**Kick-off: tin can cable car, build-it-yourself kit**

Our schools and gift-shop buyers want a battery toy that a child of eight or older builds at a table and hangs on a string. It pulls itself along, with an empty drink can as its cabin. We plan 50,000 kits a year.

**What it meets**
- A 330 ml can, 13 g: 115.5 mm long, 66.2 across; rim 52.4 inside and 5.5 deep; standing ring 47.3, dome 10.2 deep.
- A 3 m line of 1 mm string, tied by hand. With the car in mid-span it slopes 10 to 25 degrees on each side.

**What it must do**
- Shuttle unattended, turning back by itself at both ends of a run of at least 1.5 m.
- Travel at 180 mm/s on the level, pull 0.65 N continuously and 2 N for a moment.
- Run on 3 V from household cells, drawing about 0.75 W on the level.
- Keep the cabin level within 5 degrees on any slope.
- Stay within 180 mm along the string, 80 mm deep and 220 mm high, can included, so that it passes under shelves and along walls.
- Put no more than 140 g on the line, everything included.
- Survive an 850 mm drop, and a 25 N downward tug at the middle of the can.
- Meet EN 71-1, ASTM F963 and EN IEC 62115.
- Go together with a small screwdriver and fingers. The child neither solders nor mixes glue.

**Cost**
€3.80 ex works, packed, without cells or can.

**Who makes it**
We are a toy components maker with our own moulding hall, toolroom, printing and cutting room, wiring benches and packing line. Regular suppliers cover blow moulding, die casting, turned parts, pressings, springs, rubber goods, textiles, circuit boards, small motors, switches and fasteners. Tooling that runs unattended on our presses suits us better than handwork.

**Design reasoning**

**1. What the line asks of the drive**

At the 140 g limit the car weighs 1.37 N, so a steady 0.65 N climbs a slope of 28 degrees (0.65/1.37 = sin 28). The 2 N peak belongs to the ends of the run, where the car climbs and works its reversing gear together.

The mass limit also picks the cells. With two AAA cells of 11.5 g the whole comes to about 120 g. Two AA cells of about 23 g would make it 143 g.

**2. Which way the can lies**

The can lies along the string. Upright, it would add 49 mm to a 189 mm car and break the 220 mm limit. Across the string, its 115.5 mm would break the 80 mm depth.

**3. Gripping a slack string**

The string passes under a side wheel, once round a small driven capstan, and under a second side wheel. The wheels are 116 mm apart and 11.5 mm above the capstan, so the wrap is 380 degrees. At an assumed friction of 0.2 it grips e^(0.2 × 6.63) − 1 = 2.8 times the tension behind it.

A driven wheel that only bends the string by 20 degrees would grip 0.07 times that tension. A sprung pinch roller would grip, but adds pieces and a setting for the child to get wrong.

The capstan's groove has a 7.5 mm root, so the string's centre runs at 4.25 mm radius. Capstan and side wheels are acetal, which runs well on ABS.

**4. From motor speed to walking pace**

180 mm/s on that radius is 404 rpm. A size 130 motor on 3 V turns at 8,000 rpm unloaded and about 5,500 loaded, so the ratio is near 14:1.

- One belt stage would need a pulley about 118 mm across on the capstan. Even set so low that it almost touches the motor pulley, its top would reach the 220 mm limit.
- A gear train would not slip when the car is held.
- Two belt stages do it: (36 + 1.5)/(7 + 1.5) = 4.4, then (31 + 1.5)/(9 + 1.5) = 3.1, together 13.7:1.

Both centres are 35 mm. At 38 mm, a cabin swaying near a stop would take the car to about 225 mm, 5 mm over the height limit. One soft belt, 1.5 mm square and 36.5 mm in bore, fits both stages, stretched 24% below and 18% above. The child can't mix the belts up, and we buy one item.

Seen from the front, the rims of the large and medium pulleys overlap by 19.5 + 17 − 35 = 1.5 mm. The medium pulley therefore runs 1.7 mm in front of the large one, so that the lower belt still slips on between them. The short arm leaves the wires' holes only 0.3 mm from the swivel's eye.

At 2 N the motor must give 2 × 4.25/13.7 = 0.62 mN m, plus about 0.39 for belts and bearings. I expect 1.8 at stall. The upper belt should slip at about 2.6 N. These last three figures are estimates to be tested.

**5. Keeping the cabin level**

A cabin fixed to the carrier would tilt with it, by up to about 18 degrees near a stop. So the motor housing hangs on a free swivel. The swivel shares its axis with the large middle pulley, so neither belt changes length when the cabin swings.

The carrier is a T-shaped ABS moulding. Its foot has a 6 mm axle in front for the pulley and an 8.3 mm axle behind for the housing. A lug stops the swing at 40 degrees each way, before the wires draw tight.

**6. Turning back without electronics**

A controller with sensors would need a populated board and a motor driver. The €3.80 aim decides for a double-pole slide switch that crosses the supply. A rod along the car's top meets a stop on the string and throws the switch by 3 mm.

- Lugs on the rod end its stroke against the carrier, so a knock doesn't go into the switch. The fork has about 0.5 mm of play round the knob, and the switch's detent finishes the throw.
- Each stop is two halves pressed together over the string. Tapered slots in its pegs pinch the string.
- The stops sit a fifth of the line in from each knot, which leaves 2 × (1,500 − 600 − 69) = 1,662 mm of travel. A quarter in would leave 1,362 mm.

**7. Holding somebody else's can**

The housing has a leg at each end. A hook on one enters the can's standing ring. A removable pin through the other passes under the can's rim, so the can is changed without tools.

A 25 N tug at the can's middle puts 12.5 N on the pin, 12.1 mm beyond its support. In a 2.9 mm pin that is 12.5 × 12.1/2.39 = 63 MPa. The pin is therefore solid acetal, with a ledge under it that shortens the lever. The leg sees about 12.5 × 15.4/5.5 = 35 MPa.

**8. Cells and wires in a child's hands**

The cells lie end to end in a trough along the housing's foot. The battery cover's two screws turn free on a neck in a lip of the cover, so they can't be lost. A resettable fuse that holds 0.3 A and trips by 0.6 A guards against a short at the sockets. A jammed motor draws about 0.63 A on fresh cells and less on worn ones, so the fuse may not trip; how hot the motor then gets must be tested.

Four 1.1 mm wires run from the reversing switch through clips on the carrier's stem, past the swivel with slack, and through the housing's arm. The child lays bare ends in four sockets with metal eyelets and presses in caps that wedge them.

**How the pieces are made**

- *ABS mouldings* at 50,000 a year: walls mostly 1.5 mm, with draft. The carrier needs no slides, because its rod clips are half hoops and bars formed by shut-offs. The housing needs one side core, for the can pin's eye.
- *Acetal mouldings*: side wheels, capstan spindle, large pulley and motor pulley, with slides for their grooves, and the can pin.
- *Medium pulley*: ABS, also with slides.
- *Push fits*: pins crush small ribs or bear on the flats of a hexagon, so the hubs don't crack. The ribs of the locks and the medium pulley grip over only about 1.6 mm, so that a thumb should drive them.
- *Contacts*: plates stamped from 0.4 mm steel and a spring of 0.4 mm wire, all nickel plated.
- *Stickers*: die-cut, self-adhesive.
- *Bought*: motor, two slide switches, two belts, four eyelets, four 2.3 × 8 screws, two captive screws, fuse, wire, string.

**Order of assembly**

*At the factory*
1. Wire the reversing switch, lay it in the carrier and screw on its cap.
2. Fit eyelets, power switch, fuse board and contacts in the housing; heat-stake the two small covers.
3. Put the captive screws in the battery cover.
4. Grease the capstan's bearing, the large pulley's bore and the swivel's eye. The grooves stay dry.

*By the child*
1. Snap in the rod; fit side wheels and locks.
2. Put the spindle through from the rear, fit and lock the large pulley, then press on the medium pulley, whose rim overlaps it.
3. Fit motor, motor cover and motor pulley.
4. Thread the four wires through the housing's arm, hang the housing and lock it.
5. Join the wires, load the cells, close the cover.
6. Stick on door and windows, hook on the can and push in its pin.
7. Stretch on the belts, wrap the string, clip on the stops.

For service, belts and can come off by hand; cells and motor are behind two screws each, and the motor's pulley must be pulled off before the motor comes out.

**Check against the brief**

| Target | Verdict |
|---|---|
| 180 × 80 × 220 mm | Met at rest: about 142 × 67 × 189 hanging level, over pin head, rod stroke and clips; about 156 × 67 × 208 with the carrier tilted 18 degrees. If the cabin then sways, the height isn't sure: at worst the rod's end is 70.5 sin 18 + 56.6 cos 18 = 75.6 mm above the swivel and the can's heel √(56.4² + 131.6²) = 143.2 mm below it, together about 219 mm. With only 1 mm to spare, the carrier's tilt at a stop must be measured on the slackest string; above about 19 degrees the car is too high. Missed for a moment along the string if the cabin sways by more than about 16 degrees near a stop, which takes it past 180 mm. How far it sways must be measured, and a way to hold it back worked out; the model has none yet |
| 140 g | To be tested; about 120 g expected, stops included |
| Run of 1.5 m | Met: 1.66 m on a 3 m line |
| 3 V | Met: two AAA cells |
| 180 mm/s, 0.65 N, 2 N | To be tested |
| 0.75 W on the level | To be tested; about 0.23 A × 3 V = 0.69 W expected |
| Turning back at 10 to 25 degrees | To be tested. At 25 degrees I expect 1.5 N needed and 2.2 N of grip |
| Cabin within 5 degrees | To be tested; about 2 expected in steady running. Missed for a moment at each turn if it sways as the model's motion shows, by 12 degrees. Whatever holds the sway back must bring it under 5 |
| 850 mm drop | To be tested |
| 25 N tug | To be tested, with little margin: pin and leg are both near yield. Before release the pin must grow to about 3.4 mm, which gives 63 × (2.9/3.4)³ = 39 MPa, and the leg must be thicker than its 2.8 mm; neither is in the model yet |
| Toy standards | To be tested; captive screws and fuse are in place |
| Fingers and screwdriver | To be tested. No other tool, solder or glue is needed. With ribs gripping over 3.2 mm, the tightest locks would take up to 100 N to push in, more than most eight-year-olds can press with a thumb. They grip over 1.6 mm, which takes 100 × 1.6/3.2 = 50 N, and the medium pulley's ribs grip no further. Eight-year-olds must try the locks and the pulley, and also the stops, which have similar ribs. The loosest locks hold with only about 20 N, which the drop test must show to be enough |
| €3.80 | Not costed; served by the slide switch, the common belt and the carrier's plain mould |

A trade-off I accept:
- On a slacker line, or with a stop nearer its knot, the string may slip before the switch is thrown. The instructions therefore give the one-fifth rule.
Still open: running against 0.65 N should take about 0.29 A, close to the fuse's 0.3 A. The fuse holds less when it is warm, and may then cut the car off. A fuse that holds more, or a motor that draws less, must be chosen, and this pull must also be tested in a warm room.

design.py (build123d, millimetres) builds the pieces and their assembly, and ends with product, the parts list, where each made piece names the folder of its shop programs. Its other words: bodies: what moves as one, the first standing still; joins: how the copies of a body hold; joints: a tree, each at 0 in the pose drawn; holds_by: the pair that keeps a setting, or hand, or load; stops: copies that meet at the end of a range; couples: gears, screws, belts and cables; cables: drawn only; order: each copy with the way it comes from, and how far; show: about six seconds of the product at work; stands: false if it is held, hung or bolted down; mounted: what a wall, door or bench holds; in_place: wound, tied or threaded where it sits; yearly: how many are made in a year; spec: the ratings, loads, sizes and flows of such a product; drives: what moves each axis; tools: tool points with their payload. Part 1 of 2:

FILE: design.py
"""A battery toy that pulls itself along a string and reverses at two stops.

The car's pieces are drawn with X along the string, Y up and Z toward the front.
"""
from math import asin, atan2, cos, degrees, hypot, pi, radians, sin, tan

from build123d import *


# Moulding and fits
WALL = 1.5
DRAFT, BORE_DRAFT, POCKET_DRAFT, SHUT_OFF = 2, 0.5, 1, 3
PLAY = 0.25  # on the diameter of a running fit
FLOAT = 0.3  # along a running fit
# Push fits bear on ribs or on the flats of a hexagon, so that a thumb drives them home and the hub doesn't crack.
CRUSH = 0.1  # on the diameter, over the ribs of a terminal cap, which its wires wedge as well
SLIP = 0.1  # on the diameter of the pilot that leads a push fit
RIB_D = 0.9  # a crush rib
# A lock's pin crushes ribs in its bore by twice what the two mouldings scatter, and holds with 20 to 50 N.
# The spindle's hexagon and the stops' sockets have the same ribs.
LOCK_CRUSH, LOCK_RIB_D, LOCK_GRIP_L = 0.2, 0.6, 2.2  # on the diameter; a rib; back from the pin's tip, of which the lead-ins leave 1.6 to grip
ROUND = 0.5  # on edges and in corners
LEAD = 0.4  # lead-in chamfers

# Axes, and planes in front of the string
CENTRES = 35  # motor to swivel, and swivel to capstan
WHEEL_X, WHEEL_Y = 58, 11.5
ROD_Y = 18.3
CARRIER_Z, ROD_Z, LOWER_BELT_Z, UPPER_BELT_Z = 8, 10, 16, 21.7  # the lower belt slips on between the rims of the large and medium pulleys
SWING = 40  # of the cabin, each way, until a lug on its axle meets the end of a notch in its eye; the wires have slack for more
STROKE = 3  # of both slide switches

# Self-tapping screws 2.3 x 8
SCREW_D, SCREW_L, SCREW_HEAD_D, SCREW_HEAD_H = 2.3, 8, 4.4, 1.9
PILOT_D, CLEAR_D, COUNTERBORE_D, SCREW_BOSS_D, SCREW_CUP_D, SPIGOT = 1.85, 2.7, 4.9, 4.8, 7.4, 0.8
# The battery cover's screws are captive (EN IEC 62115, ASTM F963): driven through a lip of the cover, they turn free on a neck.
NECK_D, NECK_L, KEEPER_D, KEEPER_T, SCREW_PITCH = 1.6, 3.3, 1.9, 0.8, 1
STUD_D, STUD_HOLE_D, STAKE_D, STAKE_H = 1.6, 1.8, 2.8, 0.8  # heat-staked studs and their heads

# Carrier: origin on the capstan's axis, in the web's rear face
BEAM_X, BEAM_TOP, TIP_Y, ROOT_Y, TIP_R = 62, 15.5, 8, -5, 2.5
STEM_W = 12.4
BEAM_FRONT, BEAM_REAR = 5, -1
WING_HOLES = [(23, 8, 9), (36, 9.3, 7), (47, 10.5, 5)]  # x, y, diameter
WHEEL_BOSS_D, STUB_D, STUB_CORE_D, STUB_CORE_Z = 7.6, 6, 4.6, -3.5
SPINDLE_BOSS_D, SPINDLE_BOSS_FRONT = 8.4, 6.6
AXLE_D, SWIVEL_D, SWIVEL_CORE_Z = 6, 8.3, 3.5
RIB_REAR = -2
SWING_LUG_W, SWING_LUG_REAR = 3.2, -3.5
CLIP_X, CLIP_L, HOOP_W, HOOP_R, CLIP_MOUTH, LIP_Z = 38, 15, 3, 3.5, 3.4, 3.6
WIRE_CLIP_Y, WIRE_CLIP_W, WIRE_CLIP_X, WIRE_SLOT_X, WIRE_SLOT_W, WIRE_SLOT_H = (-17, -22.5), 2.8, 10, 7.6, 2.4, 3.6
WIRE_HOLE_D, WIRE_HOLE_AT = 3, (7.2, 0.3)
POCKET_W, POCKET_Y, POCKET_REAR, POCKET_EAR_W, POCKET_EAR_H = 16, (3.4, 16), -4, 21.2, 5
POST_AT, POST_REAR = (14, 10), -3.5
CAP_EAR_L, CAP_EAR_H, CAP_LOW, CAP_RISE = 35, 8, 4.8, 3

# Slide switches
REVERSER = (12.8, 7.3)  # body: length, depth
REVERSER_Y, REVERSER_Z = (9.8, 15.8), 1.25
REVERSER_BASE, REVERSER_PIN = (18, 1.6), (3.5, 1.8)  # base plate: length, thickness; pins: pitch along, offset across
REVERSER_KNOB, KNOB_TOP = 2.4, 19.6
POWER = (11, 5, 5)  # body: length, height, depth
POWER_FLANGE, POWER_KNOB, POWER_PIN_PITCH, PIN_L = 16.6, (4, 3, 4), 3, 2.2

# Reversing rod
ROD_L, ROD_D = 138, 4
PAD_T, PAD_H, PAD_FRONT, PAD_REAR, PAD_R = 2, 6.5, 2.8, -8, 1.8
FORK_W, FORK_TOP, FORK_FRONT, FORK_REAR = 5.4, 2.8, 2.3, -3.6
ROD_RIB = (14, 2.6, 3.8)  # length, thickness, height over the axis
FORK_PLAY = 0.6  # round the switch's knob: the rod stops before the knob does, and the switch's detent ends the throw

# Belt drive and capstan: diameters over the flanges and at the groove's root
BELT, BELT_D, BELT_SHORE = 1.5, 36.5, 40  # section, bore when slack and hardness: one soft belt fits both stages, so the two can't be mixed up
RIM_W, GROOVE_ROOT_W, GROOVE_MOUTH_W = 4, 1.6, 2.2
MOTOR_PULLEY, LARGE_PULLEY, HUB_PULLEY, MEDIUM_PULLEY = (10, 7), (39, 36), (11, 9), (34, 31)
RIM_T = 3.5
MOTOR_HUB_D, MOTOR_HUB_L, LARGE_HUB_D, MEDIUM_HUB_D = 5, 3, 9, 7.5
GATE_WELL = (1.4, 3, 0.3)  # in the medium pulley's face: the gate's pip, the well round it, its depth
CAPSTAN, CAPSTAN_W, CAPSTAN_GROOVE_W = (11, 7.5), 5, 2.1
JOURNAL_D, HEX_AF, SPINDLE_CORE_D = 5.2, 4, 2.8
WHEEL, WHEEL_W = (13, 10), 4.5
STRING_D, WIRE_D, LINK_D = 1, 1.1, 0.7

# Push-in locks
LOCK_PIN_D, LOCK_PIN_L, LOCK_D, LOCK_TAB_H, TAB_T = 3, 6.5, 10, 6, 2.2
SWIVEL_PIN_D, SWIVEL_PIN_L, SWIVEL_LOCK_D, SWIVEL_TAB_H = 5, 8, 12, 7.5
GRIP_RIDGE, SWIVEL_FLUTE_W = (1.2, 0.4), 2.2  # across each face of a tab: width, height; the flutes that core the swivel lock's pin
FINGER_L, FINGER_GAP, FINGER_T = 9.3, 2, 1.8

# Motor, size 130 (FA-130): a shaft of 38, which stands out 9.4 in front of the case and 3.6 behind it
MOTOR_D, MOTOR_FLATS, MOTOR_L, NOSE_D, NOSE_L, TAIL_D, TAIL_L = 20, 15, 25, 6.15, 1.6, 10, 2.3
SHAFT_D, SHAFT_L, SHAFT_TAIL_L = 2, 9.4, 3.6
MOTOR_FRONT, MOTOR_SEAT_D = 7.6, 9.4  # the case seats on a ring round its nose
MOTOR_FLOAT, MOTOR_PIP = 0.5, (7.6, 1.6)  # room behind the case and the shaft; two pips (x, diameter) that the case crushes as far as it needs
SHAFT_SEAT_AF = 1.9  # the motor pulley's hexagonal bore
MOTOR_TAG_AT = (4.5, -9, -14.9)

# Housing: origin on the motor's axis, in the web's rear face
HOUSING_X, SHOULDER, END_Y, BOTTOM_Y = 67.5, (35.3, 4.5), -20.5, -30
RIM_FRONT, RIM_REAR = 4.8, -2
TROUGH_TOP, TROUGH_FLAT, TROUGH_FRONT, TROUGH_WALL, TROUGH_X, TROUGH_END = -15, 7, 8.5, 2, 63.7, 65.2
SLOT_X, SLOT_L, SLOT_W = 30, 20, 4.2
BARREL_D, BARREL_FLATS, BARREL_FLOOR, BARREL_REAR = 23.8, 18.8, 9, -8
EYE_D, ARM_ROOT, ARM_FRONT = 12, (10.6, 4), 9
ARM_HOLE_AT, ARM_WINDOW, ARM_WINDOW_Y = (3.3, 28), (4, 11), 18
HOOK_Y, HOOK_W, HOOK_REAR = (15.3, 20.7), 3.8, -4.6
MOTOR_SCREW_X, MOTOR_BOSS_REAR = 16.3, -7
SOCKET_X, SOCKET_Y, SOCKET_D, SOCKET_H = (37.3, 24, -24, -37.3), -6.4, 7.2, 4.3
POWER_Y, POWER_BOX, POWER_BOX_FRONT, POWER_STUD_X = -12.2, (20.6, 8.6), 10, 13.5
WEB_HOLE_X, WEB_HOLE_D = (18.5, 46.5), 2.6
NOTCH_X, NOTCH_W = (46.5, -54), 1.8
COVER_SCREW_X, COVER_BOSS_REAR = 59.5, -1.2
CONTACT_X = (43.5, -51)  # faces of the plus and the minus plate, for two AAA cells
PARTITION_T, CONTACT_LIP, CONTACT_SLOT = 1.2, 1, 0.45
BOARD, BOARD_X, BOARD_Z = (7.2, 10, 0.8), 49.4, 4.6
BOARD_HOLES, BOARD_HOLE_D = [(-2, 3.2), (-2, -3.2)], 0.8
PROTECTOR_STUD, PROTECTOR_Z, PLATE_T = (55, 3.6), 1.6, 1.2
LEG_T, LEG_W, PIN_Y, PIN_RING_D = 2.8, 4.4, -38.8, 8
CAN_HOOK = (3.3, 8, 2.6)  # reach, width, thickness
PIN_LEDGE = (1.7, 4.6)  # under the can pin, inside its eye: reach, width

# Covers and terminal caps
COVER_X, COVER_REAR, COVER_SKIRT = TROUGH_END, -5.2, 0.8
MOTOR_TAB, MOTOR_EAR_REAR = (19, -14.8), -13
POWER_CAP, POWER_CAP_L, POWER_CAP_REAR, POWER_CAP_HOLE = (22.6, 5.2), 31.4, -3, (7.4, 4.6, 2.4)
EYELET_D, EYELET_BORE, EYELET_L, EYELET_FLANGE = 4, 3.4, 4, 6.4
EYELET_SEAT_D = 3.98  # the eyelet is pressed in hot, and the plastic fills its knurl, which isn't drawn
TERMINAL_D, TERMINAL_H, TERMINAL_PIN_L, TERMINAL_RIBS, TERMINAL_RIB_D = 6.6, 3.6, 5.8, 8, 1.2

# Cells (AAA, IEC R03) and contacts
CELL_D, CELL_L, CELL_Z, CELL_PIP = 10.3, 44.3, 1.7, (3.7, 1.2)
CONTACT_T, CONTACT_W, CONTACT_FRONT, CONTACT_REAR, CONTACT_CORNER = 0.4, 10.6, 5.2, -3.6, 2.8
TOOTH_Y, TOOTH_H, TOOTH_L = (-2.2, 0), 0.4, 1.6  # two saw teeth on each edge bite 0.25 into the trough's walls
DIMPLE_D, DIMPLE_H = 1.8, 0.7  # meets the plus pip on one plate, and centres the spring on the other
TAG_W, TAG_L, TAG_HOLE_D, TAG_R = 2.6, 3.4, 1, 0.4
# The spring's end bears within the cell's minus contact, which is 4.3 across at least (IEC 60086-2, R03)
SPRING_D, SPRING_WIRE, SPRING_COILS, SPRING_FREE = 4.2, 0.4, 6, 11

# Can (330 ml, 202 end), its pin and stickers
CAN_D, CAN_L, CAN_NECK_D, CAN_SEAM_D, CAN_RING_D, CAN_DOME, CAN_LID = 66.2, 115.5, 52.4, 54.4, 47.3, 10.2, 5.5
CAN_SHOULDER, CAN_HEEL = 16, 8
CAN_WALL = 0.3
CAN_BASE_X, CAN_Y = 64.4, -63.5
# The solid pin bears a pull of 25 N on the can
CAN_PIN_D, CAN_PIN_L, CAN_PIN_HEAD = 3, 21.5, (5.4, 2.3)
CAN_PIN_NECK = (4, 1.2)  # holds the head off the eye, for a fingertip
CAN_PIN_BEAD = 0.12  # over the flats of the hexagonal eye, where it holds with about 15 N
BEAD_AT, BEAD_LAND, BEAD_RAMP = 1.4, 0.3, 0.9  # along the pin, from its neck
STICKER_T, STICKER_X = 0.2, 5.5
DOOR, WINDOW, WINDOW_PITCH = (29, 58, 2.5), (27, 22, 3), 32  # width, length round the can, corner radius
DOOR_TOP, WINDOW_TOP = 12, 10  # degrees above the can's axis

# The line is 3 m from knot to knot. On a line of any length each stop is clipped on a fifth of the way in from its knot
LINE_L = 3000
STOP_L, STOP_D, FUNNEL_D, FUNNEL_L, STOP_WALL = 45, 13, 37, 7, 1.3
RIM_BOSS_AT, RIM_BOSS, RIM_PIN = (2.6, 16), (3.4, 2.8), (1.4, 1.6)  # pins that keep the funnel's halves in line: x, y; diameter, height
PRY_GAP = 0.8  # in one edge between the pegs, for a fingernail
PEG_X, PEG_D, PEG_H, PEG_SOCKET_D = (15.5, 35.5), 4, 2.6, 6.4
CLEAT_MOUTH, CLEAT_FLOOR, CLEAT_ANGLE = 1.2, 0.7, 6  # the tapered slot in each peg

# Worked out
TROUGH_Y = (TROUGH_TOP + BOTTOM_Y) / 2
TROUGH_W = TROUGH_TOP - BOTTOM_Y - 2 * TROUGH_WALL
TROUGH_FLOOR = TROUGH_FRONT - WALL
LEG_FRONT = RIM_REAR + LEG_W  # the legs' backs are level with the rim on which the battery cover seats
STUB_START, STUB_END = (WHEEL_W + FLOAT) / 2 - CARRIER_Z, -(WHEEL_W + FLOAT) / 2 - CARRIER_Z
AXLE_END = UPPER_BELT_Z + RIM_W / 2 + FLOAT - CARRIER_Z
SWIVEL_END = RIM_REAR - FLOAT - CARRIER_Z
EYE_FRONT = CARRIER_Z + BEAM_REAR - FLOAT
JOURNAL_END = CARRIER_Z + SPINDLE_BOSS_FRONT + FLOAT
MOTOR_REAR = MOTOR_FRONT - MOTOR_L
MOTOR_COVER_FLOOR, TAIL_FLOOR = MOTOR_REAR - MOTOR_FLOAT, MOTOR_REAR - SHAFT_TAIL_L - MOTOR_FLOAT
SPRING_FITTED = CONTACT_X[0] - CONTACT_X[1] - DIMPLE_H - 2 * CELL_L
HOOK_R = CAN_RING_D / 2 - 1.2
MOTOR_H = CAN_D / 2 + STICKER_T - CAN_Y
SWIVEL_H, CAPSTAN_H = MOTOR_H + CENTRES, MOTOR_H + 2 * CENTRES
STOP_X = LINE_L / 2 - LINE_L / 5
LINE_Y = WHEEL_Y - (WHEEL[1] + STRING_D) / 2
CUT = Mode.SUBTRACT


def pair(x, y):
    return [(x, y), (-x, y)]


def mirrored(points):
    """An outline from its right half, which runs downward."""
    return [(-x, y) for x, y in points] + points[::-1]


def drafted(start, end, angle=DRAFT, mode=Mode.ADD, sketch=None, edge=0):
    """Extrudes the last sketch from one depth to another, narrowing by the draft angle; edge rounds the far end."""
    solid = extrude(sketch, amount=abs(end - start), taper=angle, mode=Mode.PRIVATE)
    if edge:
        solid = Compound([s.fillet(edge, s.faces().sort_by(Axis.Z)[-1].edges()) for s in solid.solids()])
    solid = Pos(Z=start) * (solid if end > start else solid.mirror(Plane.XY))
    return solid if mode == Mode.PRIVATE else add(solid, mode=mode)


def round_feature(d, start, end, at=((0, 0),), angle=DRAFT, mode=Mode.ADD, edge=0):
    """Round bosses or holes, d across at the start."""
    with BuildSketch() as circles:
        with Locations(*at):
            Circle(d / 2)
    drafted(start, end, angle, mode, circles.sketch, edge)


def square_feature(width, height, start, end, at=((0, 0),), angle=DRAFT, mode=Mode.ADD, edge=0):
    """Rectangular pads or pockets, of that size at the start."""
    with BuildSketch() as rectangles:
        with Locations(*at):
            Rectangle(width, height)
    drafted(start, end, angle, mode, rectangles.sketch, edge)


def peg(d, start, end, at=((0, 0),), angle=BORE_DRAFT):
    """Pins or axles with a lead-in at the end."""
    shoulder = end - LEAD * (1 if end > start else -1)
    round_feature(d, start, shoulder, at, angle)
    round_feature(d - 2 * abs(shoulder - start) * tan(radians(angle)), shoulder, end, at, 30)


def bore(d, mouth, floor, at=((0, 0),), angle=BORE_DRAFT, sides=0):
    """Round or hexagonal seats with a lead-in at the mouth."""
    for size, end, taper in ((d, floor, angle), (d + LEAD, mouth + LEAD * (1 if floor > mouth else -1), 30)):
        with BuildSketch() as section:
            with Locations(*at):
                RegularPolygon(size / 2, sides, major_radius=False) if sides else Circle(size / 2)
        drafted(mouth, end, taper, CUT, section.sketch)


def crush_ribs(d, start, end, crush=CRUSH, rib=RIB_D):
    """Three ribs along a pin, which a bore of that size flattens"""
    r = (d + crush - rib) / 2
    peg(rib, start, end, [(r * cos(radians(a)), r * sin(radians(a))) for a in (30, 150, 270)])


def lock_bore(d, length, mouth, floor, at, ribs=3):
    """A hexagonal seat for a lock's pin of that length, with crush ribs that rise from its floor"""
    bore(d, mouth, floor, at, sides=6)
    r = (d - SLIP - LOCK_CRUSH + LOCK_RIB_D) / 2 - abs(floor - mouth) * tan(radians(BORE_DRAFT))
    turns = [radians(90 + 360 * k / ribs) for k in range(ribs)]
    start = mouth + (length - LOCK_GRIP_L) * (1 if floor > mouth else -1)
    peg(LOCK_RIB_D, floor, start, [(x + r * cos(a), y + r * sin(a)) for x, y in at for a in turns])


def turned(points, rounded=()):
    """Revolves a half section of (radius, z) about Z, with a fillet at the corners named."""
    with BuildSketch(Plane.XZ) as section:
        Polygon(*points, align=None)
        for corner in rounded:
            fillet(section.vertices().sort_by_distance((*corner, 0))[0], ROUND)
    revolve(section.sketch, Axis.Z)


def along_x(points, start, end, mode=Mode.ADD):
    """Extrudes a section of (y, z) along X."""
    with BuildSketch(Plane.YZ.offset(start)) as section:
        Polygon(*points, align=None)
    extrude(section.sketch, amount=end - start, dir=(1, 0, 0), mode=mode)


def groove(size, z=0, width=RIM_W, root=GROOVE_ROOT_W, mouth=GROOVE_MOUTH_W):
    """The rim of a grooved wheel from its rear face to its front face, as (radius, z)."""
    r, r_root = size[0] / 2, size[1] / 2
    half = [(r - 0.2, width / 2), (r, width / 2 - 0.2), (r, mouth / 2), (r_root, root / 2)]
    return [(a, z - b) for a, b in half] + [(a, z + b) for a, b in half[::-1]]


def flatted(d, flats):
    """The motor's outline: a circle with two flats."""
    with BuildSketch() as outline:
        Circle(d / 2)
        Rectangle(2 * d, flats, mode=Mode.INTERSECT)
    return outline.sketch


def carrier_outline(inset=0.0):
    with BuildSketch() as outline:
        Polygon(*mirrored([(BEAM_X, BEAM_TOP), (BEAM_X, TIP_Y), (STEM_W / 2, ROOT_Y), (STEM_W / 2, -CENTRES)]), align=None)
        fillet([v for v in outline.vertices() if v.Y > -CENTRES], TIP_R)
        with Locations((0, -CENTRES)):
            Circle(STEM_W / 2)
        if inset:
            offset(amount=-inset)
    return outline.sketch


def rod_clips():
    """Two half hoops behind the rod and a lipped bar in front of it, for each wing."""
    z, r, clips = ROD_Z - CARRIER_Z, (ROD_D + PLAY) / 2, pair(CLIP_X, ROD_Y)
    with BuildPart() as clip:
        with BuildSketch(Plane.YZ):
            with Locations((ROD_Y, z)):
                Circle(HOOP_R)
                Rectangle(2 * HOOP_R, HOOP_R, align=(Align.CENTER, Align.MIN), mode=CUT)
            Polygon((ROD_Y - HOOP_R, z), (ROD_Y + HOOP_R, z), (ROD_Y + HOOP_R - 0.1, BEAM_FRONT), (ROD_Y - HOOP_R, BEAM_FRONT), align=None)
            with Locations((ROD_Y, z)):
                Circle(r, mode=CUT)
            Polygon(*[(ROD_Y + y, depth) for y, depth in mirrored([(r, BEAM_FRONT + 1), (CLIP_MOUTH / 2, LIP_Z), (CLIP_MOUTH / 2, LIP_Z - 0.25), (r - 0.05, LIP_Z - 0.25), (r, z)])], align=None, mode=CUT)
        extrude(amount=BEAM_X, both=True)
        with BuildSketch():
            with Locations(*clips):
                Rectangle(CLIP_L, 4 * HOOP_R)
        front = drafted(z, BEAM_FRONT + 1, mode=Mode.PRIVATE)
        add(front + front.mirror(Plane.XY.offset(z)), mode=Mode.INTERSECT)
        hoops = [(x + side * CLIP_L / 2, y) for x, y in clips for side in (1, -1)]
        square_feature(2 * HOOP_W + 1, 2 * r + 0.3, BEAM_FRONT, z, hoops, mode=CUT)
        square_feature(CLIP_L - 2 * HOOP_W, 2 * HOOP_R, z - HOOP_R, z, pair(CLIP_X, BEAM_TOP + 0.1 + HOOP_R), SHUT_OFF, CUT)
    return clip.part


def make_carrier():
    wheels, swivel, posts = pair(WHEEL_X, WHEEL_Y), [(0, -CENTRES)], pair(*POST_AT)
    pocket, pocket_h = [(0, sum(POCKET_Y) / 2)], POCKET_Y[1] - POCKET_Y[0]
    ears = [(0, REVERSER_Y[0] - REVERSER_BASE[1] / 2)]
    clips = rod_clips()
    with BuildPart() as carrier:
        # Web with a rim on both faces, and the graded holes
        for rim, floor in ((BEAM_FRONT, WALL), (BEAM_REAR, 0)):
            drafted(0, rim, sketch=carrier_outline())
            with BuildSketch():
                add(carrier_outline(WALL - 0.1))
                Rectangle(2 * WHEEL_X, 4 * CENTRES, mode=Mode.INTERSECT)
            drafted(rim, floor, mode=CUT, edge=ROUND)
        for x, y, d in WING_HOLES:
            round_feature(d, WALL, 0, pair(x, y), mode=CUT)
        square_feature(WALL, CENTRES, 0, BEAM_REAR, [(0, -CENTRES / 2)])
        square_feature(WALL, CENTRES - EYE_D / 2, 0, RIB_REAR, [(0, (EYE_D / 2 - CENTRES) / 2)])
        add(clips)
        # Hollow stubs of the side wheels
        round_feature(WHEEL_BOSS_D, 0, BEAM_FRONT, wheels)
        round_feature(WHEEL_BOSS_D, 0, STUB_START, wheels, POCKET_DRAFT)
        peg(STUB_D, STUB_START, STUB_END, wheels)
        round_feature(STUB_CORE_D, BEAM_FRONT, STUB_CORE_Z, wheels, POCKET_DRAFT, CUT)
        lock_bore(LOCK_PIN_D, LOCK_PIN_L, STUB_END, STUB_CORE_Z, wheels)
        # Pocket of the reversing switch, open to the front and the top, between two screw posts
        square_feature(POCKET_W, pocket_h, 0, POCKET_REAR, pocket)
        square_feature(POCKET_W, POCKET_Y[1] - ears[0][1], 0, BEAM_FRONT, [(0, (POCKET_Y[1] + ears[0][1]) / 2)])
        for end in (POCKET_REAR, BEAM_FRONT):
            square_feature(POCKET_EAR_W, POCKET_EAR_H, 0, end, ears)
        round_feature(SCREW_BOSS_D, 0, BEAM_FRONT, posts, POCKET_DRAFT)
        round_feature(SCREW_BOSS_D - 0.3, 0, POST_REAR, posts, edge=ROUND)
        bore(PILOT_D, BEAM_FRONT, POST_REAR + PLATE_T, posts)
        floor = REVERSER_Z - REVERSER[1] / 2 - 0.1
        square_feature(REVERSER[0] + 0.5, pocket_h, BEAM_FRONT, floor, [(0, pocket[0][1] + WALL)], POCKET_DRAFT, CUT)
        square_feature(REVERSER_BASE[0] + 0.5, REVERSER_BASE[1] + 0.4, BEAM_FRONT, floor, ears, POCKET_DRAFT, CUT)
        round_feature(WIRE_HOLE_D, WALL, 0, pair(*WIRE_HOLE_AT), mode=CUT)
        # Bearing of the capstan spindle
        round_feature(SPINDLE_BOSS_D, 0, SPINDLE_BOSS_FRONT, angle=POCKET_DRAFT)
        round_feature(SPINDLE_BOSS_D, 0, CAPSTAN_W / 2 + 0.2 - CARRIER_Z, angle=POCKET_DRAFT)
        bore(JOURNAL_D + PLAY, CAPSTAN_W / 2 + 0.2 - CARRIER_Z, SPINDLE_BOSS_FRONT)
        # Coaxial axles of the large pulley and the swivel
        round_feature(STEM_W - WALL, 0, BEAM_FRONT, swivel)
        round_feature(STEM_W - WALL, 0, BEAM_REAR, swivel)
        peg(AXLE_D, BEAM_FRONT, AXLE_END, swivel)
        peg(SWIVEL_D, BEAM_REAR, SWIVEL_END, swivel)
        # The stem's rib ends in a lug on the swivel axle, which stops the cabin before its wires draw tight
        square_feature(SWING_LUG_W, EYE_D / 2 + 1, 0, SWING_LUG_REAR, [(0, (EYE_D / 2 + 1) / 2 - CENTRES)])
        lock_bore(LOCK_PIN_D, LOCK_PIN_L, AXLE_END, BEAM_FRONT, swivel)
        lock_bore(SWIVEL_PIN_D, SWIVEL_PIN_L, SWIVEL_END, SWIVEL_CORE_Z, swivel, 6)
        # Wire clips on the stem: the upper ones open to the front, the lower ones to the rear
        upper, lower = WIRE_CLIP_Y
        reach = WIRE_CLIP_X - STEM_W / 2 + 1
        for y, end in ((upper, WIRE_SLOT_H), (upper, -PLATE_T), (lower, BEAM_FRONT - 0.2)):
            square_feature(reach, WIRE_CLIP_W, 0, end, pair(WIRE_CLIP_X - reach / 2, y))
        square_feature(WIRE_SLOT_W, WIRE_CLIP_W + 1, WIRE_SLOT_H, 0, pair(WIRE_SLOT_X, upper), mode=CUT)
        square_feature(WIRE_SLOT_W, WIRE_CLIP_W + 1, 0, WIRE_SLOT_H, pair(WIRE_SLOT_X, lower), mode=CUT)
    return carrier.part


def make_reversing_switch_cap():
    with BuildPart() as cap:
        with BuildSketch():
            with Locations((0, POST_AT[1])):
                RectangleRounded(CAP_EAR_L, CAP_EAR_H, 1)
        drafted(0, WALL)
        middle = [(0, (CAP_LOW + BEAM_TOP) / 2)]
        square_feature(POCKET_W, BEAM_TOP - CAP_LOW, 0, CAP_RISE, middle, edge=ROUND)
        square_feature(POCKET_W - 4 * WALL, BEAM_TOP - CAP_LOW - 2 * WALL, 0, CAP_RISE - WALL, middle, mode=CUT, edge=ROUND)
        round_feature(CLEAR_D, 0, WALL, pair(*POST_AT), 0, CUT)
    return cap.part


def make_reversing_rod():
    with BuildPart() as rod:
        Cylinder(ROD_D / 2, ROD_L - PAD_T, rotation=(0, 90, 0))
        # End pads, which reach back toward the string
        pads = pair((ROD_L - PAD_T) / 2, 0)
        for end in (PAD_FRONT, PAD_REAR):
            square_feature(PAD_T, PAD_H, 0, end, pads, POCKET_DRAFT)
        tips = [e for e in rod.edges().filter_by(Axis.X) if min(abs(e.center().Z - z) for z in (PAD_FRONT, PAD_REAR)) < 0.01]
        fillet(tips, PAD_R)
        # Ribs that lie in the clips' mouths and keep the rod from turning
        square_feature(*ROD_RIB[:2], 0, ROD_RIB[2], pair(CLIP_X, 0))
        # A lug between the hoops of each clip ends the stroke, so that a knock on a pad goes into the carrier and not into the switch
        square_feature(CLIP_L - 2 * HOOP_W - STROKE - 0.15, ROD_RIB[1], 0, 0.1 - HOOP_R, pair(CLIP_X, 0), POCKET_DRAFT)
        # Fork for the switch's knob, open to the rear and below
        low = -ROD_D / 2 - 0.1
        for end in (FORK_FRONT, FORK_REAR):
            square_feature(FORK_W, FORK_TOP - low, 0, end, [(0, (FORK_TOP + low) / 2)], POCKET_DRAFT)
        top, front = KNOB_TOP - ROD_Y + 0.3, REVERSER_Z + CARRIER_Z - ROD_Z + REVERSER_KNOB / 2 + 0.15
        square_feature(REVERSER_KNOB + FORK_PLAY, 2 * ROD_D, FORK_REAR, front, [(0, top - ROD_D)], POCKET_DRAFT, CUT)
    return rod.part


def make_side_wheel():
    r = (STUB_D + PLAY) / 2
    with BuildPart() as wheel:
        turned([(r + 0.2, -WHEEL_W / 2), *groove(WHEEL, 0, WHEEL_W, STRING_D + 0.1, GROOVE_MOUTH_W + 0.3), (r + 0.2, WHEEL_W / 2), (r, WHEEL_W / 2 - LEAD), (r, LEAD - WHEEL_W / 2)])
    return wheel.part


def make_side_wheel_lock():
    """The pin points to +Z; the finger hangs down behind the wheel and keeps the string from falling off."""
    r, back = LOCK_D / 2, -WALL - LOCK_TAB_H
    with BuildPart() as lock:
        turned([(0, 0), (STUB_D / 2, 0), (r, -0.1), (r, 0.2 - WALL), (0, -WALL)])
        peg(LOCK_PIN_D - SLIP, 0, LOCK_PIN_L)
        with BuildSketch(Plane.YZ) as finger:
            with BuildLine():
                slot = -WALL - FINGER_GAP
                Polyline((r - 0.5, -WALL - 2.5), (r - 0.5, -1), (0, -1), (0, slot), (-FINGER_L, slot), (-FINGER_L, slot - 1))
                ThreePointArc((-FINGER_L, slot - 1), (-FINGER_L / 2, back + 0.7), (0, back))
                TangentArc((0, back), (r - 0.5, -WALL - 2.5), tangent=(1, 0))
            make_face()
        extrude(amount=FINGER_T / 2, both=True)
    return lock.part


def tabbed_lock(d, tab_h, pin_d, pin_l):
    """A disc with a ridged finger tab on +Z, and a pin to -Z."""
    ridge_w, ridge_h = GRIP_RIDGE
    with BuildPart() as lock:
        with BuildSketch(Plane.XZ) as arch:
            Rectangle(d / 2 - 0.3, WALL + tab_h, align=Align.MIN)
            fillet(arch.vertices().group_by(Axis.Y)[-1].sort_by(Axis.X)[-1], 0.38 * d)
        revolve(axis=Axis.Z)
        square_feature(2 * d, TAB_T, WALL / 2, WALL + tab_h, angle=0, mode=Mode.INTERSECT)
        turned([(0, 0), (pin_d / 2 + WALL, 0), (d / 2, 0.1), (d / 2, WALL - LEAD), (d / 2 - LEAD, WALL - 0.1), (0, WALL + 0.1)])
        peg(pin_d - SLIP, 0, -pin_l)
        for side in (1, -1):
            with BuildSketch(Plane.XZ.offset(side * TAB_T / 2)):
                with Locations((0, WALL + 0.6 * tab_h)):
                    SlotOverall(0.6 * d, ridge_w)
            extrude(amount=side * ridge_h, taper=20)
            if pin_d > 2 * WALL:
                with BuildSketch(Plane.XZ.offset(side * WALL / 2)):
                    with Locations((0, 0.3 - pin_l / 2)):
                        SlotOverall(pin_l - WALL, SWIVEL_FLUTE_W, rotation=90)
                extrude(amount=side * pin_d / 2, taper=-DRAFT, mode=CUT)
    return lock.part


def make_pulley_lock():
    return tabbed_lock(LOCK_D, LOCK_TAB_H, LOCK_PIN_D, LOCK_PIN_L)


def make_swivel_lock():
    return tabbed_lock(SWIVEL_LOCK_D, SWIVEL_TAB_H, SWIVEL_PIN_D, SWIVEL_PIN_L)


def make_capstan_spindle():
    hex_end = UPPER_BELT_Z + RIM_W / 2 - WALL - 0.2
    with BuildPart() as spindle:
        turned([(0, -CAPSTAN_W / 2), *groove(CAPSTAN, 0, CAPSTAN_W, CAPSTAN_GROOVE_W, CAPSTAN_GROOVE_W + 0.7), (0, CAPSTAN_W / 2)])
        round_feature(JOURNAL_D, CAPSTAN_W / 2, JOURNAL_END, angle=BORE_DRAFT)
        with BuildSketch():
            RegularPolygon((HEX_AF - SLIP) / 2, 6, major_radius=False)
        drafted(JOURNAL_END, hex_end, BORE_DRAFT)
        chamfer(spindle.edges().group_by(Axis.Z)[-1], LEAD)
        crush_ribs(HEX_AF, JOURNAL_END, JOURNAL_END + LOCK_GRIP_L, LOCK_CRUSH, LOCK_RIB_D)
        round_feature(SPINDLE_CORE_D, -CAPSTAN_W / 2, JOURNAL_END + WALL, angle=POCKET_DRAFT + BORE_DRAFT, mode=CUT)
        round_feature(JOURNAL_D, -CAPSTAN_W / 2, -CAPSTAN_W / 2 + WALL, angle=40, mode=CUT)
    return spindle.part


def make_medium_pulley():
    r, hub, web = MEDIUM_PULLEY[0] / 2 - RIM_T, JOURNAL_END - UPPER_BELT_Z, RIM_W / 2 - WALL
    (pip_d, well_d, depth), face = GATE_WELL, RIM_W / 2
    well = [(well_d / 2, face), (well_d / 2 - depth, face - depth), (pip_d / 2, face - depth), (pip_d / 2 - 0.1, face)]
    with BuildPart() as pulley:
        recess = [(MEDIUM_HUB_D / 2, web), (r - 0.2, web)]
        turned([(0, hub), (MEDIUM_HUB_D / 2 - 0.2, hub), *recess, (r, -RIM_W / 2), *groove(MEDIUM_PULLEY), *well, (0, face)], recess)
        bore(HEX_AF, hub, web, sides=6)
    return pulley.part


def make_large_pulley():
    r, web = LARGE_PULLEY[0] / 2 - RIM_T, RIM_W / 2 - WALL
    rear, step = CARRIER_Z + BEAM_FRONT + FLOAT - LOWER_BELT_Z, UPPER_BELT_Z - LOWER_BELT_Z
    with BuildPart() as pulley:
        hub = [(HUB_PULLEY[0] / 2 + 0.1, RIM_W / 2), *groove(HUB_PULLEY, step)[2:], (0, step + RIM_W / 2)]
        recess = [(LARGE_HUB_D / 2, web), (r - 0.2, web)]
        turned([(0, rear), (LARGE_HUB_D / 2 - 0.1, rear), *recess, (r, -RIM_W / 2), *groove(LARGE_PULLEY), *hub], recess)
        bore(AXLE_D + PLAY, rear, step + RIM_W / 2)
    return pulley.part


def make_motor_pulley():
    rear = -RIM_W / 2 - MOTOR_HUB_L
    with BuildPart() as pulley:
        turned([(0, -RIM_W / 2), *groove(MOTOR_PULLEY), (0, RIM_W / 2)])
        round_feature(MOTOR_HUB_D, -RIM_W / 2, rear)
        bore(SHAFT_SEAT_AF, rear, MOTOR_FRONT + SHAFT_L - LOWER_BELT_Z, angle=0, sides=6)
    return pulley.part


def housing_outline(inset=0.0, top=None, bottom=None):
    """The trapezoid, or the part of it between two heights."""
    with BuildSketch() as outline:
        Polygon(*mirrored([SHOULDER, (HOUSING_X, END_Y), (HOUSING_X, BOTTOM_Y)]), align=None)
        if inset:
            offset(amount=-inset, kind=Kind.INTERSECTION)
        if top is not None:
            with Locations((0, (top + bottom) / 2)):
                Rectangle(2 * (COVER_X if inset < WALL else TROUGH_X), top - bottom, mode=Mode.INTERSECT)
    return outline.sketch


def arm_outline(inset=0.0):
    r, x, height = EYE_D / 2 - inset, ARM_ROOT[0] - inset, CENTRES - ARM_ROOT[1]
    lean = atan2(x, height) - asin(r / hypot(x, height))
    with BuildSketch() as outline:
        Polygon(*mirrored([(r * cos(lean), CENTRES + r * sin(lean)), (x, ARM_ROOT[1])]), align=None)
        with Locations((0, CENTRES)):
            Circle(r)
    return outline.sketch


def swing_notch():
    """All that the lug of the swivel axle sweeps, in the front of the eye"""
    a, reach, half = radians(SWING), EYE_D, SWING_LUG_W / 2
    flank = [(half * cos(a) + along * sin(a), CENTRES - half * sin(a) + along * cos(a)) for along in (reach, 0)]
    with BuildSketch() as notch:
        Polygon(*mirrored(flank), align=None)
    return notch.sketch


def trough_room():
    """The hollow for two AAA cells, with the partitions and slots that hold their contact plates."""
    half, flat = TROUGH_W / 2, TROUGH_FLAT / 2 - 0.7
    with BuildPart() as room:
        drafted(RIM_REAR, TROUGH_FLOOR, POCKET_DRAFT, sketch=housing_outline(TROUGH_WALL - 0.1, TROUGH_Y + half, TROUGH_Y - half))
        section = mirrored([(flat, TROUGH_FLOOR), (flat + 4, TROUGH_FLOOR - 3.7), (flat + 4, RIM_REAR)])
        along_x([(TROUGH_Y + y, z) for y, z in section], -HOUSING_X, HOUSING_X, Mode.INTERSECT)
        for x, way in zip(CONTACT_X, (1, -1)):
            back = x + way * (CONTACT_T + PARTITION_T / 2)
            square_feature(PARTITION_T + 0.1, TROUGH_W + 1, TROUGH_FLOOR, RIM_REAR + 0.6, [(back + way * 0.05, TROUGH_Y)], BORE_DRAFT, CUT)
            lips = [(back - way * (CONTACT_SLOT + PARTITION_T), TROUGH_Y + side * half) for side in (1, -1)]
            square_feature(PARTITION_T, 2 * CONTACT_LIP, TROUGH_FLOOR, RIM_REAR + 0.6, lips, BORE_DRAFT, CUT)
    return room.part


def can_legs():
    """The leg with the hook for the can's standing ring, and the leg with the eye and the ledge for its pin."""
    x, (reach, width, thick) = HOUSING_X - LEG_T / 2, CAN_HOOK
    top, low = BOTTOM_Y + 1, CAN_Y + HOOK_R - thick
    with BuildPart() as legs:
        for end in (LEG_FRONT, RIM_REAR):
            square_feature(LEG_T, top - low - 0.4, 0, end, [(x, (top + low + 0.4) / 2)])
            square_feature(LEG_T, top - PIN_Y, 0, end, [(-x, (top + PIN_Y) / 2)])
        with BuildSketch(Plane.YZ.offset(x - LEG_T / 2 - reach)) as hook:
            with Locations((CAN_Y, 0)):
                Circle(HOOK_R)
            Polygon((low, 0), (low + 0.15, -width / 2), (0, -width / 2), (0, width / 2), (low + 0.15, width / 2), align=None, mode=Mode.INTERSECT)
        extrude(amount=reach + LEG_T - 0.3)
        with BuildSketch(Plane.YZ.offset(-x)):
            with Locations((PIN_Y, 0)):
                Circle(PIN_RING_D / 2)
        extrude(amount=LEG_T / 2 + 0.2, both=True)
        with BuildSketch(Plane.YZ.offset(-x)):
            with Locations((PIN_Y, 0)):
                Circle(PIN_RING_D / 2)
            seat, half = PIN_Y - CAN_PIN_D / 2 - 0.02, PIN_LEDGE[1] / 2
            Polygon((seat, 0), (seat - 0.15, half), (seat - PIN_RING_D, half - 0.3), (seat - PIN_RING_D, 0.3 - half), (seat - 0.15, -half), align=None, mode=Mode.INTERSECT)
        extrude(amount=LEG_T / 2 + 0.2 + PIN_LEDGE[0])
        for size, depth, taper in ((CAN_PIN_D, LEG_T + 0.4, 0), (CAN_PIN_D + LEAD, LEAD, 30)):
            with BuildSketch(Plane.YZ.offset(-x - LEG_T / 2 - 0.2)):
                with Locations((PIN_Y, 0)):
                    RegularPolygon(size / 2, 6, major_radius=False, rotation=30)
            extrude(amount=depth, taper=taper, mode=CUT)
    return legs.part


def stakes():
    """The studs of the power switch cap and the protector cover: where they stand, and the face that each head bears on."""
    return [(pair(POWER_STUD_X, POWER_Y), 0, -WALL),
            ([(PROTECTOR_STUD[0], TROUGH_Y + side * PROTECTOR_STUD[1]) for side in (1, -1)], PROTECTOR_Z, PROTECTOR_Z - PLATE_T)]


def housing_body():
    eye, power = [(0, CENTRES)], [(0, POWER_Y)]
    sockets = [(x, SOCKET_Y) for x in SOCKET_X]
    motor_screws, cover_screws = pair(MOTOR_SCREW_X, 0), pair(COVER_SCREW_X, TROUGH_Y)
    studs = stakes()[1][0]
    room, legs = trough_room(), can_legs()
    with BuildPart() as housing:
        # Trapezoid tray with the bevelled cell trough along its foot
        drafted(0, TROUGH_FRONT, sketch=housing_outline())
        drafted(0, RIM_REAR, sketch=housing_outline())
        upper, lower, out = TROUGH_Y + TROUGH_FLAT / 2, TROUGH_Y - TROUGH_FLAT / 2, TROUGH_FRONT + 1
        along_x([(upper, TROUGH_FRONT), (TROUGH_TOP, RIM_FRONT), (CENTRES, RIM_FRONT), (CENTRES, out), (BOTTOM_Y, out), (BOTTOM_Y, RIM_FRONT), (lower, TROUGH_FRONT)], -HOUSING_X, HOUSING_X, CUT)
        # The legs run up the trough's ends as ribs
        square_feature(2 * LEG_W, -2 * BOTTOM_Y, TROUGH_FRONT, LEG_FRONT, pair(TROUGH_END - 0.2 + LEG_W, TROUGH_Y), mode=CUT)
        for rim, floor, edge in ((RIM_FRONT, WALL, ROUND), (RIM_REAR, 0, 0)):
            drafted(rim, floor, mode=CUT, sketch=housing_outline(WALL, SHOULDER[1], TROUGH_TOP), edge=edge)
        add(legs)
        # Arm with the swivel eye, two wire holes and two wire hooks over a window
        drafted(0, ARM_FRONT, sketch=arm_outline())
        drafted(0, RIM_REAR, sketch=arm_outline())
        knee = CENTRES - EYE_D / 2 - 1
        along_x([(ARM_ROOT[1], ARM_FRONT + 0.1), (knee, EYE_FRONT), (2 * CENTRES, EYE_FRONT), (2 * CENTRES, ARM_FRONT + 0.1)], -EYE_D, EYE_D, CUT)
        for rim, floor in ((ARM_FRONT, WALL), (RIM_REAR, 0)):
            with BuildSketch():
                add(arm_outline(WALL - 0.1))
                with Locations((0, CENTRES)):
                    Rectangle(2 * EYE_D, EYE_D, align=(Align.CENTER, Align.MIN), mode=CUT)
                    Circle(EYE_D / 2 - 0.2, mode=CUT)
            drafted(rim, floor, POCKET_DRAFT, CUT)
        bore(SWIVEL_D + PLAY, EYE_FRONT, RIM_REAR, eye)
        drafted(CARRIER_Z, CARRIER_Z + SWING_LUG_REAR - FLOAT, mode=CUT, sketch=swing_notch())
        round_feature(WIRE_HOLE_D, WALL, 0, pair(*ARM_HOLE_AT), mode=CUT)
        for y, side in zip(HOOK_Y, (1, -1)):
            with BuildSketch():
                with Locations((side * 0.2, y)):
                    Circle(HOOK_W / 2)
                with Locations((side * (0.2 + (ARM_WINDOW[0] / 2 + PLATE_T) / 2), y)):
                    Rectangle(ARM_WINDOW[0] / 2 + PLATE_T, HOOK_W)
            drafted(0, HOOK_REAR)
        square_feature(*ARM_WINDOW, WALL, HOOK_REAR + PLATE_T, [(0, ARM_WINDOW_Y)], SHUT_OFF, CUT)
        # Pocket for the size 130 motor, and the bosses of its cover
        drafted(0, BARREL_FLOOR + WALL, sketch=flatted(BARREL_D, BARREL_FLATS), edge=2 * ROUND)
        drafted(0, BARREL_REAR + SLIP, sketch=flatted(BARREL_D, BARREL_FLATS))
        square_feature(*POWER_BOX, WALL, POWER_BOX_FRONT, power, edge=ROUND)
        drafted(BARREL_REAR, BARREL_FLOOR, BORE_DRAFT, CUT, flatted(MOTOR_D + 0.5, MOTOR_FLATS + 0.6), ROUND)
        round_feature(MOTOR_SEAT_D, BARREL_FLOOR, MOTOR_FRONT)
        bore(NOSE_D + 0.2, MOTOR_FRONT, BARREL_FLOOR + WALL)
        peg(SCREW_BOSS_D + 0.2, 0, MOTOR_BOSS_REAR, motor_screws, POCKET_DRAFT)
        bore(PILOT_D, MOTOR_BOSS_REAR, 0.2, motor_screws)
        # Box of the power switch
        square_feature(POWER_FLANGE + 0.5, POWER[1] + 0.4, 0, POWER_BOX_FRONT - WALL, power, BORE_DRAFT, CUT)
        square_feature(POWER_KNOB[0] + STROKE + 0.8, POWER_KNOB[1] + 0.6, POWER_BOX_FRONT - WALL, POWER_BOX_FRONT, power, 0, CUT)
        # Terminal sockets and wire ways
        round_feature(SOCKET_D, 0, -SOCKET_H, sockets, edge=ROUND / 2)
        bore(EYELET_SEAT_D, -SOCKET_H, 0, sockets)
        round_feature(WEB_HOLE_D, WALL, 0, [(x, POWER_Y) for x in WEB_HOLE_X], mode=CUT)
        square_feature(NOTCH_W, 2 * TROUGH_WALL, RIM_REAR, -0.2, [(x, TROUGH_TOP - TROUGH_WALL / 2) for x in NOTCH_X], mode=CUT)
        # Cell trough with two sight slots, the cover's bosses, and the seats of the protector board and its cover
        add(room, mode=CUT)
        with BuildSketch():
            with Locations(*pair(SLOT_X, TROUGH_Y)):
                SlotOverall(SLOT_L, SLOT_W)
        drafted(TROUGH_FRONT, TROUGH_FLOOR, mode=CUT)
        peg(SCREW_BOSS_D + 0.2, TROUGH_FLOOR, COVER_BOSS_REAR, cover_screws, POCKET_DRAFT)
        bore(PILOT_D, COVER_BOSS_REAR, TROUGH_FLOOR - 0.5, cover_screws)
        for x, y in studs:
            side = 1 if y > TROUGH_Y else -1
            along_x([(y - side * 1.5, PROTECTOR_Z), (y - side * 1.6, TROUGH_FLOOR + 0.2), (y - side * 0.6, TROUGH_FLOOR + 0.2), (y + side * 2.2, RIM_FRONT - 0.5), (y + side * 2.2, PROTECTOR_Z)], x - 1.5, x + 1.5)
            along_x([(y + side * 0.6, BOARD_Z), (y + side * 0.5, BOARD_Z + 1.6), (y + side * 2.2, BOARD_Z)], CONTACT_X[0] + PARTITION_T, x)
    return housing.part


def housing_as_moulded():
    """Each stud stands proud of its cover by as much as its head will take."""
    body = housing_body()
    with BuildPart() as housing:
        add(body)
        for at, root, seat in stakes():
            peg(STUD_D, root, seat - STAKE_H * (STAKE_D / STUD_D) ** 2, at)
    return housing.part


def make_motor_housing():
    body = housing_body()
    with BuildPart() as housing:
        add(body)
        for at, root, seat in stakes():
            round_feature(STUD_D, root, seat, at, BORE_DRAFT)
            round_feature(STAKE_D, seat, seat - STAKE_H, at, edge=ROUND)
    return housing.part


def cover_hollow():
    half, flat, inside = (TROUGH_TOP - BOTTOM_Y) / 2, TROUGH_FLAT / 2, COVER_REAR + WALL
    with BuildPart() as hollow:
        drafted(RIM_REAR, inside, sketch=Pos(Y=-TROUGH_Y) * housing_outline(WALL, TROUGH_TOP, BOTTOM_Y))
        along_x(mirrored([(half - 1.9, RIM_REAR), (flat - 0.5, inside)]), WALL - COVER_X, COVER_X - WALL, Mode.INTERSECT)
    return hollow.part


def make_battery_cover():
    """Origin in the middle of the trough, at the housing's web."""
    half, flat, screws = (TROUGH_TOP - BOTTOM_Y) / 2, TROUGH_FLAT / 2, pair(COVER_SCREW_X, 0)
    knee, inside, hollow = RIM_REAR - COVER_SKIRT, COVER_REAR + WALL, cover_hollow()
    with BuildPart() as cover:
        drafted(RIM_REAR, COVER_REAR, sketch=Pos(Y=-TROUGH_Y) * housing_outline(0.1, TROUGH_TOP, BOTTOM_Y))
        along_x(mirrored([(half + 1, RIM_REAR), (half, knee), (flat, COVER_REAR)]), -HOUSING_X, HOUSING_X, Mode.INTERSECT)
        add(hollow, mode=CUT)
        with BuildSketch():
            with Locations(*pair(SLOT_X, 0)):
                SlotOverall(SLOT_L, SLOT_W)
        drafted(COVER_REAR, inside, mode=CUT)
        round_feature(SCREW_CUP_D, inside - 0.5, COVER_BOSS_REAR + SPIGOT, screws)
        screw_seats(screws, COVER_BOSS_REAR, COVER_REAR, KEEPER_T)
        round_feature(KEEPER_D, COVER_BOSS_REAR, COVER_BOSS_REAR - WALL, screws, 0, CUT)
    return cover.part


def screw_seats(at, boss, outside, lip=0.0):
    """In a cover: the recess that takes a boss of the housing, the screw's hole up to a lip of that thickness, and the well for its head."""
    round_feature(SCREW_BOSS_D + 0.25, boss + SPIGOT, boss, at, mode=CUT)
    round_feature(CLEAR_D, boss, boss - WALL + lip, at, 0, CUT)
    round_feature(COUNTERBORE_D, outside, boss - WALL, at, POCKET_DRAFT, CUT)


def motor_cover_outline(inset=0.0):
    with BuildSketch() as outline:
        add(flatted(BARREL_D - 0.3 - 2 * inset, BARREL_FLATS - 0.3 - 2 * inset))
        Rectangle(MOTOR_TAB[0] - 2 * inset, -MOTOR_TAB[1] - inset, align=(Align.CENTER, Align.MAX))
        fillet([v for v in outline.vertices() if abs(v.Y) > 1], 1.2 if not inset else ROUND)
    return outline.sketch


def tail_outline(grow=0.0):
    """The motor's rear bearing boss, which has a flat on top."""
    with BuildSketch() as outline:
        Circle(TAIL_D / 2 + grow)
        with Locations((0, TAIL_D / 2 - 0.7 + grow)):
            Rectangle(2 * TAIL_D, TAIL_D, align=(Align.CENTER, Align.MIN), mode=CUT)
    return outline.sketch

def make_motor_cover():
    screws, back = pair(MOTOR_SCREW_X, 0), MOTOR_COVER_FLOOR - WALL
    with BuildPart() as cover:
        drafted(BARREL_REAR, back, sketch=motor_cover_outline(), edge=ROUND)
        drafted(back, TAIL_FLOOR - PLATE_T, sketch=tail_outline(1.4), edge=ROUND)
        with BuildSketch():
            SlotCenterToCenter(2 * MOTOR_SCREW_X, SCREW_CUP_D)
        drafted(BARREL_REAR, MOTOR_EAR_REAR)
        round_feature(SCREW_CUP_D - 0.2, BARREL_REAR, MOTOR_BOSS_REAR + SPIGOT, screws)
        drafted(BARREL_REAR, MOTOR_COVER_FLOOR, BORE_DRAFT, CUT, motor_cover_outline(WALL))
        drafted(MOTOR_COVER_FLOOR, TAIL_FLOOR, POCKET_DRAFT, CUT, tail_outline(0.15))
        round_feature(MOTOR_PIP[1], MOTOR_COVER_FLOOR, MOTOR_REAR, pair(MOTOR_PIP[0], 0), 45)  # drawn as crushed
        screw_seats(screws, MOTOR_BOSS_REAR, MOTOR_EAR_REAR)
    return cover.part


def make_power_switch_cap():
    length, height = POWER_CAP
    channel = height - 2.6
    with BuildPart() as cap:
        square_feature(POWER_CAP_L, height, 0, -WALL)
        square_feature(length, height, 0, POWER_CAP_REAR, edge=ROUND)
        # Two lips that hold the switch forward
        square_feature(POWER[0], height - 0.2, 0, POWER_BOX_FRONT - WALL - POWER[2] - 0.1, angle=BORE_DRAFT)
        square_feature(length - 2 * PLATE_T, channel, POWER_BOX_FRONT - WALL - POWER[2], POWER_CAP_REAR + PLATE_T, angle=BORE_DRAFT, mode=CUT)
        with BuildSketch():
            with Locations((POWER_CAP_HOLE[0], 0)):
                SlotOverall(*POWER_CAP_HOLE[1:])
        drafted(POWER_CAP_REAR, POWER_CAP_REAR + PLATE_T, mode=CUT)
        bore(STUD_HOLE_D, 0, -WALL, pair(POWER_STUD_X, 0))
    return cap.part


def make_protector_cover():
    """Origin in the middle of the trough, at the housing's web."""
    start, half = CONTACT_X[0] + CONTACT_T + PARTITION_T + 0.4, TROUGH_W / 2 - 0.25
    studs = [(PROTECTOR_STUD[0], side * PROTECTOR_STUD[1]) for side in (1, -1)]
    rear = PROTECTOR_Z - PLATE_T
    with BuildPart() as cover:
        with BuildSketch():
            add(Pos(Y=-TROUGH_Y) * housing_outline(TROUGH_WALL + 0.2, TROUGH_Y + half, TROUGH_Y - half))
            with Locations((start, 0)):
                Rectangle(TROUGH_X - 0.3 - start, TROUGH_W, align=(Align.MIN, Align.CENTER), mode=Mode.INTERSECT)
            with Locations(*[(start, side * half) for side in (1, -1)]):
                Rectangle(5, 6.4, mode=CUT)
        drafted(PROTECTOR_Z, rear)
        round_feature(SCREW_BOSS_D + 0.4, PROTECTOR_Z, rear, [(COVER_SCREW_X, 0)], 0, CUT)
        bore(STUD_HOLE_D, PROTECTOR_Z, rear, studs)
        # Two feet that hold the board down
        square_feature(1.6, 1.2, PROTECTOR_Z, BOARD_Z - BOARD[2] - 0.05, [(BOARD_X + 2, side * (BOARD[1] / 2 - 0.8)) for side in (1, -1)])
    return cover.part


def make_protector_board():
    with BuildPart() as board:
        with BuildSketch():
            RectangleRounded(*BOARD[:2], 1)
            with Locations(*BOARD_HOLES):
                Circle(BOARD_HOLE_D / 2, mode=CUT)
        extrude(amount=BOARD[2])
    return board.part


def make_terminal_cap():
    with BuildPart() as cap:
        round_feature(TERMINAL_D, 0, TERMINAL_H, edge=0.3)
        ribs = [(TERMINAL_D / 2 * cos(a) * 0.95, TERMINAL_D / 2 * sin(a) * 0.95) for a in (2 * pi * (k + 0.5) / TERMINAL_RIBS for k in range(TERMINAL_RIBS))]
        round_feature(TERMINAL_RIB_D, 0, TERMINAL_H - 0.4, ribs)
        # The wires' strands are wedged between the pin and the eyelet
        peg(EYELET_BORE - 1.5 * SLIP, 0, -TERMINAL_PIN_L)
        crush_ribs(EYELET_BORE, 0, LEAD - TERMINAL_PIN_L)
    return cap.part


def make_can_pin():
    """Origin where its neck seats on the leg's eye; the shank points to -Z."""
    (d, h), (neck_d, neck_l) = CAN_PIN_HEAD, CAN_PIN_NECK
    r, bead, back, front = (CAN_PIN_D - SLIP) / 2, (CAN_PIN_D + CAN_PIN_BEAD) / 2, -BEAD_AT, -BEAD_AT - BEAD_LAND
    with BuildPart() as pin:
        with BuildSketch(Plane.XZ):
            with Locations((0, neck_l)):
                Ellipse(d / 2, h)
                Rectangle(d, d, align=Align.MIN, mode=Mode.INTERSECT)
        revolve(axis=Axis.Z)
        round_feature(neck_d, 0, neck_l, angle=0)
        peg(2 * r, 0, -CAN_PIN_L, angle=0)
        turned([(0, back + BEAD_RAMP), (r, back + BEAD_RAMP), (bead, back), (bead, front), (r, front - BEAD_RAMP), (0, front - BEAD_RAMP)])
    return pin.part


def rim_pins():
    return [(RIM_BOSS_AT[0], side * RIM_BOSS_AT[1]) for side in (1, -1)]


def stop_shell():
    """Half a funnel on half a tube, closed at both ends of the tube; the mouth is at x = 0."""
    r, t = STOP_D / 2, STOP_WALL
    with BuildPart() as shell:
        with BuildSketch():
            Polygon((FUNNEL_L - t, 0), (STOP_L, 0), (STOP_L - 0.1, r - 0.4), (STOP_L - 0.5, r), (FUNNEL_L, r), (t, FUNNEL_D / 2), (0.1, FUNNEL_D / 2), (0, FUNNEL_D / 2 - 0.6), (FUNNEL_L - t - 0.2, r - t), align=None)
            Polygon((FUNNEL_L, 0), (STOP_L - t, 0), (STOP_L - t - 0.15, r - t), (FUNNEL_L + 0.15, r - t), align=None, mode=CUT)
        revolve(axis=Axis.X, revolution_arc=180)
        round_feature(RIM_BOSS[0], 0, RIM_BOSS[1], rim_pins(), edge=ROUND)
    return shell.part


def make_stop_peg_half():
    pegs, shell = [(x, 0) for x in PEG_X], stop_shell()
    with BuildPart() as half:
        add(shell)
        Cylinder(STRING_D / 2, 2 * STOP_L, rotation=(0, 90, 0), mode=CUT)
        round_feature(PEG_D + 0.3, STOP_D / 2 - 1, 0, pegs, POCKET_DRAFT)
        peg(PEG_D - SLIP, 0, -PEG_H, pegs)
        round_feature(PEG_D / 2.2, -PEG_H, STOP_D / 2 - STOP_WALL, pegs, BORE_DRAFT, CUT)
        peg(RIM_PIN[0], 0, -RIM_PIN[1], rim_pins())
        square_feature(PEG_X[1] - PEG_X[0], 3 * STOP_WALL, 0, PRY_GAP, [(sum(PEG_X) / 2, (STOP_D - STOP_WALL) / 2)], SHUT_OFF, CUT)
        # The other half drives the string down these slots, which pinch it to two thirds of its thickness
        square_feature(PEG_D + 2, CLEAT_MOUTH, -PEG_H, CLEAT_FLOOR, pegs, CLEAT_ANGLE, CUT)
    return half.part


def make_stop_socket_half():
    pegs, shell, floor = [(x, 0) for x in PEG_X], stop_shell(), STOP_D / 2 - STOP_WALL - 0.4
    r = (PEG_D - SLIP - LOCK_CRUSH + LOCK_RIB_D) / 2 - floor * tan(radians(BORE_DRAFT))
    with BuildPart() as half:
        add(shell)
        round_feature(PEG_SOCKET_D, STOP_D / 2 - 1.1, 0, pegs, POCKET_DRAFT)
        bore(PEG_D, 0, floor, pegs)
        # A crush rib bears on the back of each prong of a peg, and presses it toward the string
        peg(LOCK_RIB_D, floor, LEAD, [(x, side * r) for x in PEG_X for side in (1, -1)])
        round_feature(RIM_PIN[0] + 2 * SLIP, 0, RIM_PIN[1] + 0.2, rim_pins(), BORE_DRAFT, CUT)
        Cylinder(STRING_D / 2, 2 * STOP_L, rotation=(0, 90, 0), mode=CUT)
    return half.part


def contact_edge():
    """The plate's right edge, from front to rear; its teeth slide in and hold against a pull."""
    w, c = CONTACT_W / 2, CONTACT_CORNER
    teeth = [point for y in TOOTH_Y[::-1] for point in ((w, y + TOOTH_L), (w + TOOTH_H, y + 0.2), (w + TOOTH_H, y), (w, y))]
    return [(w - c, CONTACT_FRONT), (w, CONTACT_FRONT - c), *teeth, (w, CONTACT_REAR)]
